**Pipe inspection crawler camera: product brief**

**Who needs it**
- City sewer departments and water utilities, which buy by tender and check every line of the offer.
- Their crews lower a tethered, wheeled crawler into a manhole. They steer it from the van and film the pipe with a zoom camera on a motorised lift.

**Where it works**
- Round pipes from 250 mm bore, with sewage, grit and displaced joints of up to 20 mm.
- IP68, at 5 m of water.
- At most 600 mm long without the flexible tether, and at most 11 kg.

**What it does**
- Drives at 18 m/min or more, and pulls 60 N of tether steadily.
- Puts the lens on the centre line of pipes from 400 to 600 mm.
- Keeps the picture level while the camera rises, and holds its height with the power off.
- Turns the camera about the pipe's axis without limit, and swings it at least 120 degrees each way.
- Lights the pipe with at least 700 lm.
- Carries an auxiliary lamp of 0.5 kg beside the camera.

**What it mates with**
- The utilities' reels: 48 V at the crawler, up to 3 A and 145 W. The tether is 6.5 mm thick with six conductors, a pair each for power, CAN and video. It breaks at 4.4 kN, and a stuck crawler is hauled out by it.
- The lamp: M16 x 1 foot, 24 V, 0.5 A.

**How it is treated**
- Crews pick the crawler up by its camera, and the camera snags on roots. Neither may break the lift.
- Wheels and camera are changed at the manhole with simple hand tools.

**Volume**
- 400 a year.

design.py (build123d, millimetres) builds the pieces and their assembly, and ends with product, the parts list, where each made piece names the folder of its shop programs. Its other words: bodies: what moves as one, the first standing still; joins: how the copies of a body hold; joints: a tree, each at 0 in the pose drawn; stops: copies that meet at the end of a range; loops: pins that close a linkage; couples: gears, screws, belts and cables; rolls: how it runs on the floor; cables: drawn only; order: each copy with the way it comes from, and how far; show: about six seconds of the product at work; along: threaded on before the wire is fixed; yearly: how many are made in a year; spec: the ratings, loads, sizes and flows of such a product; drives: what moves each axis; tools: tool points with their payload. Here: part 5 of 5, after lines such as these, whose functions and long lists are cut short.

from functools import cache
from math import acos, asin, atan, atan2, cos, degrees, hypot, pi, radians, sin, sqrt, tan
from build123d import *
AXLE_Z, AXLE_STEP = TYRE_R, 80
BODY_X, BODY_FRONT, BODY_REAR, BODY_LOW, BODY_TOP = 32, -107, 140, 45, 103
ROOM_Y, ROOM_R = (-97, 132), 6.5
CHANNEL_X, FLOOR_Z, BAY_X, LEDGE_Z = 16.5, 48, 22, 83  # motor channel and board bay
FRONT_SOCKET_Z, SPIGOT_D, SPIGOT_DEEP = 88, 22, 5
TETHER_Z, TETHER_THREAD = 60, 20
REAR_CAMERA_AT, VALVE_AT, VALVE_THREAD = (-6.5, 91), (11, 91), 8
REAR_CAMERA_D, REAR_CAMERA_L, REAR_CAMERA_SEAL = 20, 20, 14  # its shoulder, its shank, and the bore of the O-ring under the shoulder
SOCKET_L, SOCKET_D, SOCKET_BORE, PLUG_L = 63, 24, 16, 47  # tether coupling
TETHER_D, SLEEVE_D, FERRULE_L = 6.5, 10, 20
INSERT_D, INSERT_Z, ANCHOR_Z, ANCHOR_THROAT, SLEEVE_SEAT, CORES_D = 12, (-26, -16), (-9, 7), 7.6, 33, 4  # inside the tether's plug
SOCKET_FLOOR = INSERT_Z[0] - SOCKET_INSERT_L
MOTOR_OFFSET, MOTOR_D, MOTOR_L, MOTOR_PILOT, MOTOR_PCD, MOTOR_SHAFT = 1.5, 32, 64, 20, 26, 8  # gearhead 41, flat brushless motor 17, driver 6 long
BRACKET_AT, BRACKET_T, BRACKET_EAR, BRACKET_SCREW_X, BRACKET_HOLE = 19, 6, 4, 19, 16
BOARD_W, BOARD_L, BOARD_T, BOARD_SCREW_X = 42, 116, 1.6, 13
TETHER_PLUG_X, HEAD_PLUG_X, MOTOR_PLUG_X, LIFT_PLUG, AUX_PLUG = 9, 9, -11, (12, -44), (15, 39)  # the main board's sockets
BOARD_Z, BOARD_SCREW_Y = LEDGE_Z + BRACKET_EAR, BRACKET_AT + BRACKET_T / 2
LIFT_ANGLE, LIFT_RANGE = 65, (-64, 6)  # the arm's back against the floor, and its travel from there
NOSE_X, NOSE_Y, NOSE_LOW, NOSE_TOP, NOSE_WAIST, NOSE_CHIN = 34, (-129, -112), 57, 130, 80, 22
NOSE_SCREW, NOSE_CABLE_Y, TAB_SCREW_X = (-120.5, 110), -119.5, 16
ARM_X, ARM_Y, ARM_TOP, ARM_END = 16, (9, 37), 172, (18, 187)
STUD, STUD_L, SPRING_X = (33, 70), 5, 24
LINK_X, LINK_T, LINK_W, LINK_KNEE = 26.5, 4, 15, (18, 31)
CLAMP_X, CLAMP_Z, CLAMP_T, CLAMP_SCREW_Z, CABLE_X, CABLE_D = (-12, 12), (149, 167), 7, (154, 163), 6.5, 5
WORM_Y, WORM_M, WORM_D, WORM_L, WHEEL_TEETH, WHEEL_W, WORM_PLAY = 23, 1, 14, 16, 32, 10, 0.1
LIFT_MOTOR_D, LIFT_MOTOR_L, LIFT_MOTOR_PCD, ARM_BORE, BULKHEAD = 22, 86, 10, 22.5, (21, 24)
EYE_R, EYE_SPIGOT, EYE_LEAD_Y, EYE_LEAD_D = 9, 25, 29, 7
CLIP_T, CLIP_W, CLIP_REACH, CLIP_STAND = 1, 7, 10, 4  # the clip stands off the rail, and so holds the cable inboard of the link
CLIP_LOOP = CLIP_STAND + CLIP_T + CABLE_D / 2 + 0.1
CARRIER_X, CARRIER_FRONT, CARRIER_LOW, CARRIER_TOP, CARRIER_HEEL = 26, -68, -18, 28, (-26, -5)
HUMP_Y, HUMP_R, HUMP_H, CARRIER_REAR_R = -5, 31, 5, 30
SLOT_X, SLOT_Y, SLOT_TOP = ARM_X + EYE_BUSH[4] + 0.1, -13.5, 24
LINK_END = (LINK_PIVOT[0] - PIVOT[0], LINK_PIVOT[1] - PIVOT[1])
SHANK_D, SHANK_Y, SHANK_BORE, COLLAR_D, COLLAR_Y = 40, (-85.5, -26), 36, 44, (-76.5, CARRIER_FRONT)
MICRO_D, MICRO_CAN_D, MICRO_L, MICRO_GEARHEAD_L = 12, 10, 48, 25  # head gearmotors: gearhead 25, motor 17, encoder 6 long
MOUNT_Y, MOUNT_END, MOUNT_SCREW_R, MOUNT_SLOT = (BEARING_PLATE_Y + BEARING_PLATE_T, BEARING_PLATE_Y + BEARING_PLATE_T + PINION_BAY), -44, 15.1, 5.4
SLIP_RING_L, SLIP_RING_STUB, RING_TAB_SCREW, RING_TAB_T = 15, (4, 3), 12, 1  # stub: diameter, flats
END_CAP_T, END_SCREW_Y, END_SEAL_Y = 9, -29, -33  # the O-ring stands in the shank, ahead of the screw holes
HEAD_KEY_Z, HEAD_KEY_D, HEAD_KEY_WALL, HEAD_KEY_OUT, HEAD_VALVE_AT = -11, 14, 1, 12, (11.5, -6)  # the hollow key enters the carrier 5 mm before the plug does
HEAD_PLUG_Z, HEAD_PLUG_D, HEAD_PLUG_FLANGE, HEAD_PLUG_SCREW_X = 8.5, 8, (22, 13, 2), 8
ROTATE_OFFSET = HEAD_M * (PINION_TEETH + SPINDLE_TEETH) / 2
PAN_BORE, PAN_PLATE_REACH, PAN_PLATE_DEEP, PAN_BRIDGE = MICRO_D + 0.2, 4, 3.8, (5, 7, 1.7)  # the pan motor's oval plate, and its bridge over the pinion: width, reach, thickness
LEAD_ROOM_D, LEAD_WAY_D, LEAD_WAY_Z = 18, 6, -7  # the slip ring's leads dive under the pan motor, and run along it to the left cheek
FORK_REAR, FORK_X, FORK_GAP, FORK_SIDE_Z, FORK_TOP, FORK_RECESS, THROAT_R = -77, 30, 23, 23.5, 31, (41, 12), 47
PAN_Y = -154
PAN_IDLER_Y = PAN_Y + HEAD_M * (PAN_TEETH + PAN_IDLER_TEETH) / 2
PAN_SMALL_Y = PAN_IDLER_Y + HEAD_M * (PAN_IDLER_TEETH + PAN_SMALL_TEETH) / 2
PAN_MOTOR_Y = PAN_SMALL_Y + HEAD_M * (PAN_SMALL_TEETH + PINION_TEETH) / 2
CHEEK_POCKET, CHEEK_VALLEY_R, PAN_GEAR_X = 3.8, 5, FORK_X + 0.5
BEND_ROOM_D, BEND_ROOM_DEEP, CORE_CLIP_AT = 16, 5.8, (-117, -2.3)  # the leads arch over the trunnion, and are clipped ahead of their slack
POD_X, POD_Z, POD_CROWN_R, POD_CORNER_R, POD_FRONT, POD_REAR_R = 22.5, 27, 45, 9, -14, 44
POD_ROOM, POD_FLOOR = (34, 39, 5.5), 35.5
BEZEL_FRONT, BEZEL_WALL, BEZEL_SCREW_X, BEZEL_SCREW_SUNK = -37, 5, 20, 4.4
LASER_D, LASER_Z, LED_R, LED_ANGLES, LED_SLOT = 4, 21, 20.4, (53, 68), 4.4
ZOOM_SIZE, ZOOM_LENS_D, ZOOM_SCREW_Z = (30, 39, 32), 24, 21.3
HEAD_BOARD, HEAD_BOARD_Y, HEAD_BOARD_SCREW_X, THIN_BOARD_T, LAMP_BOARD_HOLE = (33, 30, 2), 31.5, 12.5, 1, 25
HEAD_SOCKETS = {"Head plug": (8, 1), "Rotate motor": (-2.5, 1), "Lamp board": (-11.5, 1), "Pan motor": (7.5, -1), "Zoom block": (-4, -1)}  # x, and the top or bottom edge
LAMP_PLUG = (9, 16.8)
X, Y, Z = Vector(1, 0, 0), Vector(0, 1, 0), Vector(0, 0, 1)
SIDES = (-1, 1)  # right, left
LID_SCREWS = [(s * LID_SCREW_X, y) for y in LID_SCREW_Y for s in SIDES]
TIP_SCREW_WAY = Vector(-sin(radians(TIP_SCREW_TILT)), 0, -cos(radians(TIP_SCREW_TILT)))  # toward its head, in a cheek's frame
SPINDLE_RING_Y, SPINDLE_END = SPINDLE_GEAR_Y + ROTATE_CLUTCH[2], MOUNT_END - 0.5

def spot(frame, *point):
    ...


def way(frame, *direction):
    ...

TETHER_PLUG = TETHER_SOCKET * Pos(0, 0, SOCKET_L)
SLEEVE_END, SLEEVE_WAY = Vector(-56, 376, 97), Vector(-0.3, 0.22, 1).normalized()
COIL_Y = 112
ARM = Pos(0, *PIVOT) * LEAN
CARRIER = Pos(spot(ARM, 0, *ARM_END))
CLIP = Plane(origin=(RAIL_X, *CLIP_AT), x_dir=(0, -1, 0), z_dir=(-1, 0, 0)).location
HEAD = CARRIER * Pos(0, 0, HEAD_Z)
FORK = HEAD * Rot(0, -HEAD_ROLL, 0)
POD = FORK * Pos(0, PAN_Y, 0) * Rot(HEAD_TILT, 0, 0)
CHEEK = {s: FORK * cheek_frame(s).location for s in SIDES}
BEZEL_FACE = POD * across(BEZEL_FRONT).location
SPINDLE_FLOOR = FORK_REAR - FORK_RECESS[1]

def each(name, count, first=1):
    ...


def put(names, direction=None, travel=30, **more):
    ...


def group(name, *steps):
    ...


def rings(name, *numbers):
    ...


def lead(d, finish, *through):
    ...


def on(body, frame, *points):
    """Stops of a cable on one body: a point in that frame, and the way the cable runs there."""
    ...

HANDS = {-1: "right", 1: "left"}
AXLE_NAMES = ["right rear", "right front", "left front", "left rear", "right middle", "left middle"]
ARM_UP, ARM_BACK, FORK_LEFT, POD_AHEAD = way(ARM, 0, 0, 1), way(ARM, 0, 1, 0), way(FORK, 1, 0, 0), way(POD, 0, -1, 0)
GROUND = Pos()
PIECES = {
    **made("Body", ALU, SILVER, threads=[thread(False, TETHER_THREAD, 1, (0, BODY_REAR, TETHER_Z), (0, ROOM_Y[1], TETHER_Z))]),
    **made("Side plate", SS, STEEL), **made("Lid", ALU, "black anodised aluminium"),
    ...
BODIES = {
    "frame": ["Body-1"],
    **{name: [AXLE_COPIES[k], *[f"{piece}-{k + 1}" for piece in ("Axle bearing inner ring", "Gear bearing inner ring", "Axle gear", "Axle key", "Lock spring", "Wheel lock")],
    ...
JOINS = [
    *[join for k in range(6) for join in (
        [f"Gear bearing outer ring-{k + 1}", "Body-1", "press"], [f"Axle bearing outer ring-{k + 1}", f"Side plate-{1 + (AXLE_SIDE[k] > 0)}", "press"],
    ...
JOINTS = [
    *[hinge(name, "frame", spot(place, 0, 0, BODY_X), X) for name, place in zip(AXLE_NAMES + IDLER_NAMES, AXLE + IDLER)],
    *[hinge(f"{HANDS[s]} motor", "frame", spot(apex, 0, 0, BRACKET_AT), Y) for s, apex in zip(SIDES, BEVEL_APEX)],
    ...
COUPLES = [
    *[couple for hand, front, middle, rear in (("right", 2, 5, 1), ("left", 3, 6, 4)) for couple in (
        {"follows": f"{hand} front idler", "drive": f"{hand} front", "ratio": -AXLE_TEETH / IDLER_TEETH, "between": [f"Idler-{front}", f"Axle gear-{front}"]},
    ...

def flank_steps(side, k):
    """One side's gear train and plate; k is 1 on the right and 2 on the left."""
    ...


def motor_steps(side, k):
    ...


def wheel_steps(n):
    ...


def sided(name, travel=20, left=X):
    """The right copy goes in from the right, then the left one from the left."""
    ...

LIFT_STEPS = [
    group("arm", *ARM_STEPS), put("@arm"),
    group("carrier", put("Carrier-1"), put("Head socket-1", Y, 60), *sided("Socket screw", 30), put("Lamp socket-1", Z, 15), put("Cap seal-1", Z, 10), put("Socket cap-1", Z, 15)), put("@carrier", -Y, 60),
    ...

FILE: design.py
# The leads are as long as the camera's way out of the pod: they are plugged into its board in front of the pod's mouth, and it is then pushed home.
CAMERA_STEPS = [
    group("zoom", put("Zoom block-1"), put("Head board-1", -POD_AHEAD, 15), put(each("Head board screw", 2), -POD_AHEAD, 15)), put("@zoom", POD_AHEAD, 55), put(each("Zoom screw", 2), POD_AHEAD, 25),
    group("bezel", put("Bezel-1"), put("Window-1", POD_AHEAD, 10), put(each("Lamp lens", 4), POD_AHEAD, 10), put("Lamp board-1", -POD_AHEAD, 25), put(each("Laser", 2), POD_AHEAD, 15), put("Bezel seal-1", -POD_AHEAD, 10)),
    put("@bezel", POD_AHEAD, 25), put(each("Bezel screw", 2), POD_AHEAD),
]

# The plugs of slip ring and pan motor are fed through fork and left trunnion while the cheeks and the pod are still open.
HEAD_STEPS = [
    put("Fork-1"), put("Core clip-1", FORK_LEFT, 10), *sided("Trunnion seal", 10, FORK_LEFT), put(rings("Pan", 1), -FORK_LEFT, 10), put(rings("Pan", 2), FORK_LEFT, 10),
    group("pan motor", put("Pan plate-1"), put("Head pinion-2", way(CHEEK[-1], 0, 1, 0), 12), put(["Head motor-2", "Head motor shaft-2"], FORK_LEFT, 15)), put("@pan motor", -FORK_LEFT, 60),
    group("spindle", put("Spindle-1"), put(["Slip ring-1", "Slip ring rotor-1"], Y, 20)), put("Flange seal-1", Y, 20), put("@spindle", Y, 20), put(each("Spindle screw", 4), Y, 50),
    group("pod", put("Pod-1"), put("Trunnion seal-3", -FORK_LEFT, 10), put("Trunnion seal-4", FORK_LEFT, 10)), put("@pod", -Y, 80),
    group("pan wheel", put("Pan wheel-1"), put("Pan clutch-1", -FORK_LEFT, 10), put("Pan journal-1", FORK_LEFT, 10)), put("@pan wheel", -FORK_LEFT, 20), put(each("Pan wheel screw", 2), -FORK_LEFT, 20),
    put("Trunnion-1", FORK_LEFT, 20), put("Pan stop-1", FORK_LEFT, 10), put(each("Trunnion screw", 2), FORK_LEFT, 20), *[put(each("Idler post", 2, 2 * k - 1), s * FORK_LEFT, 10) for k, s in enumerate(SIDES, 1)],
    put("Lead sleeve-1", FORK_LEFT, 20), put("Pan idler-1", -FORK_LEFT, 10), put("Small pan idler-1", -FORK_LEFT, 10),
    *[step for name in ("Cheek seal", "Cheek cover", "Port seal", "Port cover", "Cheek screw", "Slotted screw") for step in sided(name, 15, FORK_LEFT)],
    put(each("Post screw", 2), -FORK_LEFT, 15), put(each("Post screw", 2, 3), FORK_LEFT, 15), *[put(f"Tip screw-{k}", way(CHEEK[s], *TIP_SCREW_WAY), 15) for k, s in enumerate(SIDES, 1)],
    *CAMERA_STEPS,
    group("shank", put("Shank-1"), put("Spindle seal-1", -Y, 10), put(rings("Spindle", 1), Y, 60)), put("@shank", Y, 50), put("Spindle shim-1", Y, 55),
    group("spindle gear", put("Spindle gear-1"), put("Rotate clutch-1", Y, 10)), put("@spindle gear", Y, 55), put("Spindle ring-1", Y, 55),
    group("mount", put("Motor mount-1"), put("Tail bush-1", Y, 15), put(["Head motor-1", "Head motor shaft-1"], Y, 35), put("Head pinion-1", -Y, 10), put("Bearing plate-1", -Y, 10)),
    put("@mount", Y, 55), put(each("Mount screw", 2), Y, 60), put("Ring tab-1", Y, 25), put("Ring tab screw-1", Y, 25), put("End seal-1", Y, 20),
    group("end cap", put("End cap-1"), put(["Head plug-1", "Head valve-1"], Y, 25), put(each("Head plug screw", 2), Y, 20), put("Head plug seal-1", Y, 10)), put("@end cap", Y, 25), *sided("End screw", 10),
]

ORDER = [
    put("Body-1"),
    *[step for steps in (flank_steps, motor_steps) for k, s in enumerate(SIDES, 1) for step in steps(s, k)],
    put("Locating coil-1", Z, 60), put("Body socket-1", -Y, 20), put("Socket nut-1", path=[4.5 * Y, 40 * Z]), put("Camera seal-1", Y, 10), put(["Rear camera-1", "Fill valve-1"], Y), put("Camera nut-1", path=[-12.5 * Y, 40 * Z]),
    group("tether socket", put("Tether socket-1"), put("Socket seal-1", -Y, 15), put("Socket insert-1", Y, 45)), put("@tether socket", Y, 15),
    put("Gap pad-1", Z), put("Main board-1", Z), put(each("Board screw", 4), Z), put("Lid seal-1", Z, 10), put("Lid-1", Z, 15), put(each("Lid screw", len(LID_SCREWS)), Z, 20),
    group("lift", *LIFT_STEPS), put("@lift", path=[-6.4 * Y, 60 * Z]), *sided("Lug screw"),
    group("head", *HEAD_STEPS), put("@head", -Y, 60),
    put("Latch-1", Z, 15), put(each("Latch screw", 2), Z, 15),
    *[step for n in (5, 6, 1, 2, 3, 4) for step in wheel_steps(n)],
    group("tether plug", put("Tether plug-1"), put("Shell key-1", way(TETHER_PLUG, 1, 0, 0), 10), put("Tether nut-1", Y, 65), put("Nut ring-1", Y, 50), put("Plug insert-1", -Y, 15), put("Tether potting-1", in_place="poured"), put("Plug seal-1", -Y, 15)),
    put("@tether plug", Y, 35), put("Ferrule-1", SLEEVE_WAY),
]

SLEEVE_RUN = [(spot(TETHER_PLUG, 0, 0, SLEEVE_SEAT), Y), (spot(TETHER_PLUG, 0, 0, PLUG_L), Y), ((-14, 329, 49), (-0.45, 1, 0)), ((-36, 362, 62), (-0.9, 0.9, 0.9)), (SLEEVE_END, SLEEVE_WAY), (SLEEVE_END + SLEEVE_WAY * 11, SLEEVE_WAY)]
BOARD_END, PLUG_Z, CORE_D, CORE_PITCH = BOARD_L / 2, BOARD_Z + BOARD_T + 2.6, 0.6, 0.64
CORE_COLOURS = [f"{colour} plastic" for colour in ("red", "black", "yellow", "green", "white", "blue")]
LANE_Y, CHEEK_LANE, LAMP_PLUG_Y = ARM_Y[0] - CABLE_D / 2 - 0.1, PAN_GEAR_X + 2.05, BEZEL_FRONT + BEZEL_WALL + THIN_BOARD_T + 6.3


def motor_lead(side, plug):
    """From the driver cap of one drive motor to its plug at that end of the main board."""
    cap = Vector(side * MOTOR_OFFSET, side * (BRACKET_AT + BRACKET_T + MOTOR_L - 4), AXLE_Z) + Vector(-0.5, 0, 0.87) * (MOTOR_D / 2 - 1)
    return lead(3, "black plastic", *on("frame", GROUND, (cap, (-0.3, -0.1 * side, 1)), ((plug, side * (BOARD_END + 12), PLUG_Z), -side * Y), ((plug, side * BOARD_END, PLUG_Z), -side * Y)))


def cores(count, *runs):
    """Loose cores side by side. A run is a body, its frame and stops: a point, the way the cores run there, and the way they lie across."""
    return [lead(CORE_D, finish, *[stop for body, frame, *stops in runs for point, heading, across_way in stops
                                   for stop in on(body, frame, (Vector(point) + Vector(across_way).normalized() * CORE_PITCH * (k - (count - 1) / 2), heading))])
            for k, finish in enumerate(CORE_COLOURS[:count])]


def into_socket(name):
    """Along the lane over or under the zoom block, and round into a side-entry socket at the head board's edge."""
    x, edge = HEAD_SOCKETS[name]
    return [((x, HEAD_BOARD_Y - 4, edge * (POD_ROOM[1] / 2 - 0.6)), Y, -X), ((x, HEAD_BOARD_Y - 1.8, edge * (HEAD_BOARD[1] / 2 + 1.5)), -edge * Z, -X)]


def pan_lead(name, layer, *start):
    """Six cores from the pan motor's bore through the left cheek: they pass the clip, bow for slack, and arch over the stop disc into the left trunnion. The three leads lie in layers."""
    (x, edge), shift = HEAD_SOCKETS[name], layer * CORE_PITCH
    lane, gap, top, flip = CHEEK_LANE + shift, (POD_ROOM[0] + ZOOM_SIZE[0]) / 4 - shift, edge * (POD_ROOM[1] / 2 - 2 - shift), edge * Z
    fork = [((FORK_X - 1, PAN_MOTOR_Y + 1 + shift, -4.5), X), ((lane, PAN_MOTOR_Y - 2.5, -4.5), -Y), ((lane, PAN_SMALL_Y, -5.2), -Y),
            *[((FORK_X + 1.75 + shift, CORE_CLIP_AT[0] + y, CORE_CLIP_AT[1]), -Y) for y in (1.5, -1.5)],
            ((lane, PAN_IDLER_Y - 1, -8), -Y), ((lane, PAN_Y + 13, -2.2), (0, -1, 0.35)), ((lane, PAN_Y + 8, -0.8), (0, -1, 0.2)), ((lane + 1.4, PAN_Y + 2, 0), -Y), ((FORK_X + 0.5, PAN_Y - 1.5 - shift, 0), -X)]
    pod = [((POD_ROOM[0] / 2 + 2.5, -1 - shift, 0), -X, flip), ((gap, 3.2, 0), Y, flip), ((gap, 12.5, edge * 13), (0, 0.2, edge), (0, -1, 0.2 * edge)), ((gap - 3.5, 14, top), (-1, 0.3, 0), (-0.3, -1, 0)),
           ((x + 0.5, 22, top), (-0.3, 1, 0), (-1, -0.3, 0))]
    return cores(6, ("fork", FORK, *[(point, heading, flip) for point, heading in (*start, *fork)]), ("pod", POD, *pod, *into_socket(name)))


def from_slip_ring(layer):
    """Out of the spindle, down under the pan motor and along the leads' way."""
    shift = layer * CORE_PITCH
    under = [((x, PAN_MOTOR_Y + 0.5 - shift, LEAD_WAY_Z - 0.2), X) for x in (6, MICRO_L + PAN_PLATE_DEEP - FORK_X)]
    return ((-shift, SPINDLE_END - SLIP_RING_L, 0), -Y), ((-shift, SPINDLE_FLOOR + 4, -1), (0, -1, -0.1)), ((1 - shift, SPINDLE_FLOOR - 3.5, -5.6), (0.3, -1, -0.8)), *under


# Electrics. The reel, which is not part of the crawler, feeds the six-core tether (a pair each for power, CAN and video) so that 48 V and up to 3 A reach the plug, and takes both signal pairs through isolated receivers.
# Its stop button cuts that supply, and with it every drive; the controller's watchdog halts the motors when CAN is lost. No motor has a brake: the worm locks the lift, and gearing and shorted windings hold the rest.
#   48 V    2.85 A with every load at its peak: tether > Socket insert (5 A) > main board J1 (5 A), through fuse F1 (4 A) to converters U1 and U5; D3 clamps it
#   24 V    drives, U1, 5 A for a peak of 4.45 A: the wheel motors' own drivers (J3, J4, 1.6 A each), lift bridge U7 (set to 0.5 A), and the auxiliary lamp; D4 clamps it
#   lamp    resetting fuse F3 (0.75 A) > switch Q2, open until the controller closes it > pins and cores of its own in J2, Body socket (1.5 A) and lift cable > Lamp socket (1 A)
#   24 V    control, U5, 3.5 A for a peak of 0.85 A: converter U2, and through resetting fuse F2 (0.75 A) > J2 > Body socket > lift cable > Head socket > Slip ring (1 A) the head, which peaks at 0.6 A
#   5 V     U2, 1 A: logic of the wheel motors and the lift's encoder, Rear camera (J5), Locating coil (J6, switched by Q1), video driver U6, and 3.3 V regulator U3 for controller, CAN, video switch, tilt and pressure sensors
#   head    24 V through the slip ring to head board J1: lamp driver U7 (0.5 A into two strings of four LEDs, 6 W), and a converter for 5 V, 1.5 A to the Zoom block, two motor bridges, lasers, tilt and pressure sensors
#   video   Zoom block, with a return core of its own, or Rear camera > switch U11 > balanced driver U6 > the tether's third pair; D7 clamps it, and D6 the CAN pair
#   right and left drive motor with Hall sensors: J3 and J4, 6-core leads;  lift motor with absolute encoder: U7, J7, lift cable and its plugged branch into the arm's eye; after its clutch has slipped, it homes on the lower stop
#   rotate motor with encoder: head bridge U4, J5, back through the slip ring; the head's tilt sensor U8 tells where up is;  pan motor with encoder: head bridge U6, J2; it homes on its stop
CABLES = [
    lead(SLEEVE_D, "#30343a rubber", *on("frame", GROUND, *SLEEVE_RUN)),
    lead(CORES_D, "black plastic", *on("frame", TETHER_PLUG, ((0, 0, INSERT_Z[1]), Z), ((0, 0, ANCHOR_Z[1]), Z))),
    lead(TETHER_D, "#f2621e plastic", *on("frame", GROUND, (spot(TETHER_PLUG, 0, 0, ANCHOR_Z[1]), Y), *SLEEVE_RUN, (SLEEVE_END + SLEEVE_WAY * FERRULE_L, SLEEVE_WAY), ((-68, 383, 165), (-0.13, 0.1, 1)), ((-80, 401, 244), (-0.18, 0.32, 1)),
                                          ((-92, 424, 298), (-0.3, 0.6, 1)), ((-110, 466, 344), (-0.45, 1.1, 1)))),
    # inside the body
    lead(4, "black plastic", *on("frame", GROUND, (spot(TETHER_PLUG, 0, 0, SOCKET_FLOOR), -Y), ((0, ROOM_Y[1], TETHER_Z), -Y), ((4, 108, 77), (0.2, -0.7, 0.7)), ((TETHER_PLUG_X, 82, PLUG_Z), -Y), ((TETHER_PLUG_X, BOARD_END, PLUG_Z), -Y))),
    lead(3, "black plastic", *on("frame", GROUND, ((1.5, BODY_FRONT + SPIGOT_DEEP + 9, FRONT_SOCKET_Z), Y), ((HEAD_PLUG_X, -BOARD_END - 8, PLUG_Z), Y), ((HEAD_PLUG_X, -BOARD_END, PLUG_Z), Y))),
    lead(2, "black plastic", *on("frame", GROUND, ((-1, BODY_FRONT + SPIGOT_DEEP + 9, FRONT_SOCKET_Z + 2), Y), ((LIFT_PLUG[0], LIFT_PLUG[1] - 8, BODY_TOP - 1.5), Y), ((*LIFT_PLUG, PLUG_Z + 3), -Z))),
    *[motor_lead(s, MOTOR_PLUG_X) for s in SIDES],
    lead(1.5, "black plastic", *on("frame", GROUND, ((REAR_CAMERA_AT[0], BODY_REAR - REAR_CAMERA_L, REAR_CAMERA_AT[1]), -Y), ((-AUX_PLUG[0], AUX_PLUG[1] + 8, BODY_TOP - 3), -Y), ((-AUX_PLUG[0], AUX_PLUG[1], PLUG_Z + 2), -Z))),
    lead(1.5, "black plastic", *on("frame", GROUND, ((9, COIL_Y - 8, FLOOR_Z + 8), Z), ((14, 92, 88), (0, -0.7, 0.7)), ((AUX_PLUG[0], AUX_PLUG[1] + 8, BODY_TOP - 3), -Y), ((*AUX_PLUG, PLUG_Z + 2), -Z))),
    # the lift cable: its cores rise through the nose, and its jacket runs from the grommet to the clamp on the arm, where a moulded splice parts it in three, for lift motor, head and lamp;
    # from clip to clamp it is free, and as the lift folds it lies in a loop 32 mm wide over the link shaft, between the gas springs
    lead(3, "black plastic", *on("frame", GROUND, ((0, NOSE_Y[1] - 4, FRONT_SOCKET_Z), (0, -0.7, 0.7)), ((0, NOSE_CABLE_Y, FRONT_SOCKET_Z + 11), Z), ((0, NOSE_CABLE_Y, NOSE_TOP - 4), Z))),
    lead(CABLE_D, "#a9bbd6 plastic", *on("frame", GROUND, ((0, NOSE_CABLE_Y + 7, NOSE_TOP + 2.7), Y), ((9, -78, 132), (0.3, 1, 0)), ((20, -28, 132), (0.15, 1, -0.05)),
                                         *[(spot(CLIP, -s * CLIP_W / 2, CLIP_REACH, CLIP_LOOP), Y) for s in SIDES], ((15, 77.5, 130), (-1.7, 1, 0.9))),
         *on("arm", ARM, ((-4.5, 4.6, 49.5), (-1, 0.5, 1)), ((-9, LANE_Y, 57.7), (-0.3, 0, 1)), *[((CABLE_X, LANE_Y, z), Z) for z in (110, *CLAMP_Z)])),
    lead(2, "black plastic", *on("arm", ARM, ((CABLE_X - 1, LANE_Y + 1, CLAMP_Z[1]), Z), ((3, LANE_Y + 1, ARM_END[1]), Z), ((1, ARM_END[0] + 1, ARM_END[1] + EYE_R + 2), Y), ((0, EYE_LEAD_Y, ARM_END[1] - 1), -Z),
                                 ((0, EYE_LEAD_Y, ARM_TOP - EYE_SPIGOT), -Z), ((0, WORM_Y + 4, BULKHEAD[1] + LIFT_MOTOR_L), -Z))),
    lead(2.5, "black plastic", *on("arm", ARM, ((CABLE_X + 1, LANE_Y, CLAMP_Z[1]), Z), ((CABLE_X + 2, LANE_Y + 0.8, ARM_END[1] - 5), Z)),
         *on("carrier", CARRIER, ((10, -10.5, 9), (0.1, 0.15, 1)), ((1.5, -8.5, 20.5), -X), ((-6, SLOT_Y - 1, 10), (0, -0.6, -0.8)))),
    # the lamp socket's lead lies in a loop under the carrier's roof, which pays out what winds round the arm's eye as the lift folds
    lead(1.8, "black plastic", *on("arm", ARM, ((CABLE_X + 3.2, LANE_Y, CLAMP_Z[1]), Z), ((CABLE_X + 6, LANE_Y + 0.8, ARM_END[1] - 5), Z)),
         *on("carrier", CARRIER, ((13.5, -9.5, 7), (0, 0.35, 1)), ((14.5, -0.5, 16), (-0.5, 1, 0.4)), ((5.5, 2, 17), (-1, -0.6, -0.2)), ((0, HUMP_Y, SLOT_TOP), Z))),
    # inside the head
    *cores(6, ("carrier", HEAD, ((0, SHANK_Y[1] - END_CAP_T, HEAD_PLUG_Z - 1), -Y, X), ((0, SPINDLE_END + 3, 0.8), -Y, X))),
    *cores(6, ("carrier", HEAD, ((0, SPINDLE_END + 3, -0.5), Y, X), *[((0, y, HEAD_KEY_Z + 5), Y, X) for y in (SHANK_Y[1] - END_CAP_T, SHANK_Y[1] + 2)],
               ((0, MOUNT_Y[1] + MICRO_L - 3, MICRO_CAN_D / 2 - ROTATE_OFFSET), (0, 1, -0.4), X))),
    *pan_lead("Head plug", -1, *from_slip_ring(1)), *pan_lead("Rotate motor", 0, *from_slip_ring(0)),
    *pan_lead("Pan motor", 1, ((MICRO_L + PAN_PLATE_DEEP - FORK_X, PAN_MOTOR_Y + 1 + CORE_PITCH, -2), X)),
    *cores(6, ("pod", POD, ((HEAD_SOCKETS["Zoom block"][0], 18, -ZOOM_SIZE[2] / 2), -Z, -X), *into_socket("Zoom block"))),
    *cores(4, ("pod", POD, ((-LAMP_PLUG[0], LAMP_PLUG_Y, LAMP_PLUG[1]), Y, -X), ((-LAMP_PLUG[0] - 1, POD_FRONT, POD_ROOM[1] / 2 - 1.5), Y, -X), *into_socket("Lamp board"))),
    *[core for s in SIDES for core in cores(2, ("pod", POD, ((0, BEZEL_FRONT + 12.3, s * LASER_Z), Y, Z), ((s * 4.5, BEZEL_FRONT + 17, s * (LASER_Z - 2)), (s, 0, -0.4 * s), Z),
                                                ((s * LAMP_PLUG[0], LAMP_PLUG_Y, s * LAMP_PLUG[1]), -Y, Z)))],
]

product = {
    "name": "Pipe inspection crawler with camera lift",
    "yearly": 400,
    "pieces": PIECES,
    "bodies": BODIES,
    "joins": JOINS,
    "joints": JOINTS,
    "loops": [loop for s in SIDES for loop in (
        {"between": [f"{HANDS[s]} link", "carrier"], "at": spot(CARRIER, s * (LINK_X + LINK_T / 2), *LINK_END), "axis": X},
        {"between": [f"{HANDS[s]} spring cylinder", "arm"], "at": spot(ARM, s * SPRING_X, *STUD), "axis": X})],
    "couples": COUPLES,
    "stops": [{"joint": "lift", "at": LIFT_RANGE[1], "between": ["Arm-1", "Spring rod-1"]}, {"joint": "lift", "at": LIFT_RANGE[0], "between": ["Link-1", "Lift stop-1"]}],
    "rolls": {"along": -Y, "wheels": [[name, f"Tyre-{k}"] for k, name in enumerate(AXLE_NAMES[:4], 1)]},
    "drives": [
        # 38 mN m x 49 x 2 x 0.66; each motor turns its middle axle, and stands here at the front one, which the gears tie to it one to one
        *[{"joint": f"{HANDS[s]} front", "by": [f"Drive motor-{k}", f"Drive motor shaft-{k}"], "rated": 2.4, "peak": 3.7, "speed": 300} for k, s in enumerate(SIDES, 1)],
        # 10 mN m x 84 x 0.6 x 32 x 0.37; the gas springs add about 3 N m; the clutch slips just over the peak
        {"joint": "lift", "by": ["Lift motor-1", "Lift motor shaft-1"], "rated": 6, "peak": 9, "speed": 12},
        # 0.2 N m at each gearmotor, x 2.6 and x 4, less gears and 0.1 N m for the seals; a tooth then carries 50 N, half of it on the outer bearing; the clutches slip just over the peak
        {"joint": "rotate", "by": ["Head motor-1", "Head motor shaft-1"], "rated": 0.3, "peak": 0.4, "speed": 34},
        {"joint": "pan", "by": ["Head motor-2", "Head motor shaft-2"], "rated": 0.35, "peak": 0.5, "speed": 24},
    ],
    "tools": [{"on": "Carrier-1", "at": spot(CARRIER, 0, HUMP_Y, CARRIER_TOP + HUMP_H), "payload_kg": 0.5}, {"on": "Window-1", "at": BEZEL_FACE.position, "payload_kg": 0}],
    "cables": CABLES,
    "order": ORDER,
    "show": [
        {"light": True, "move": {"lift": -58}, "seconds": 1.2},
        {"move": {"roll": 280}, "seconds": 1.4},
        {"move": {"lift": 0}, "seconds": 1.2},
        {"move": {"pan": -98}, "seconds": 0.7},
        {"move": {"rotate": 360}, "seconds": 1.6},
        {"move": {"pan": 0}, "seconds": 0.6},
    ],
    "spec": {"grams": 9000, "volts": 48, "watts": 145, "ip": 68},
}
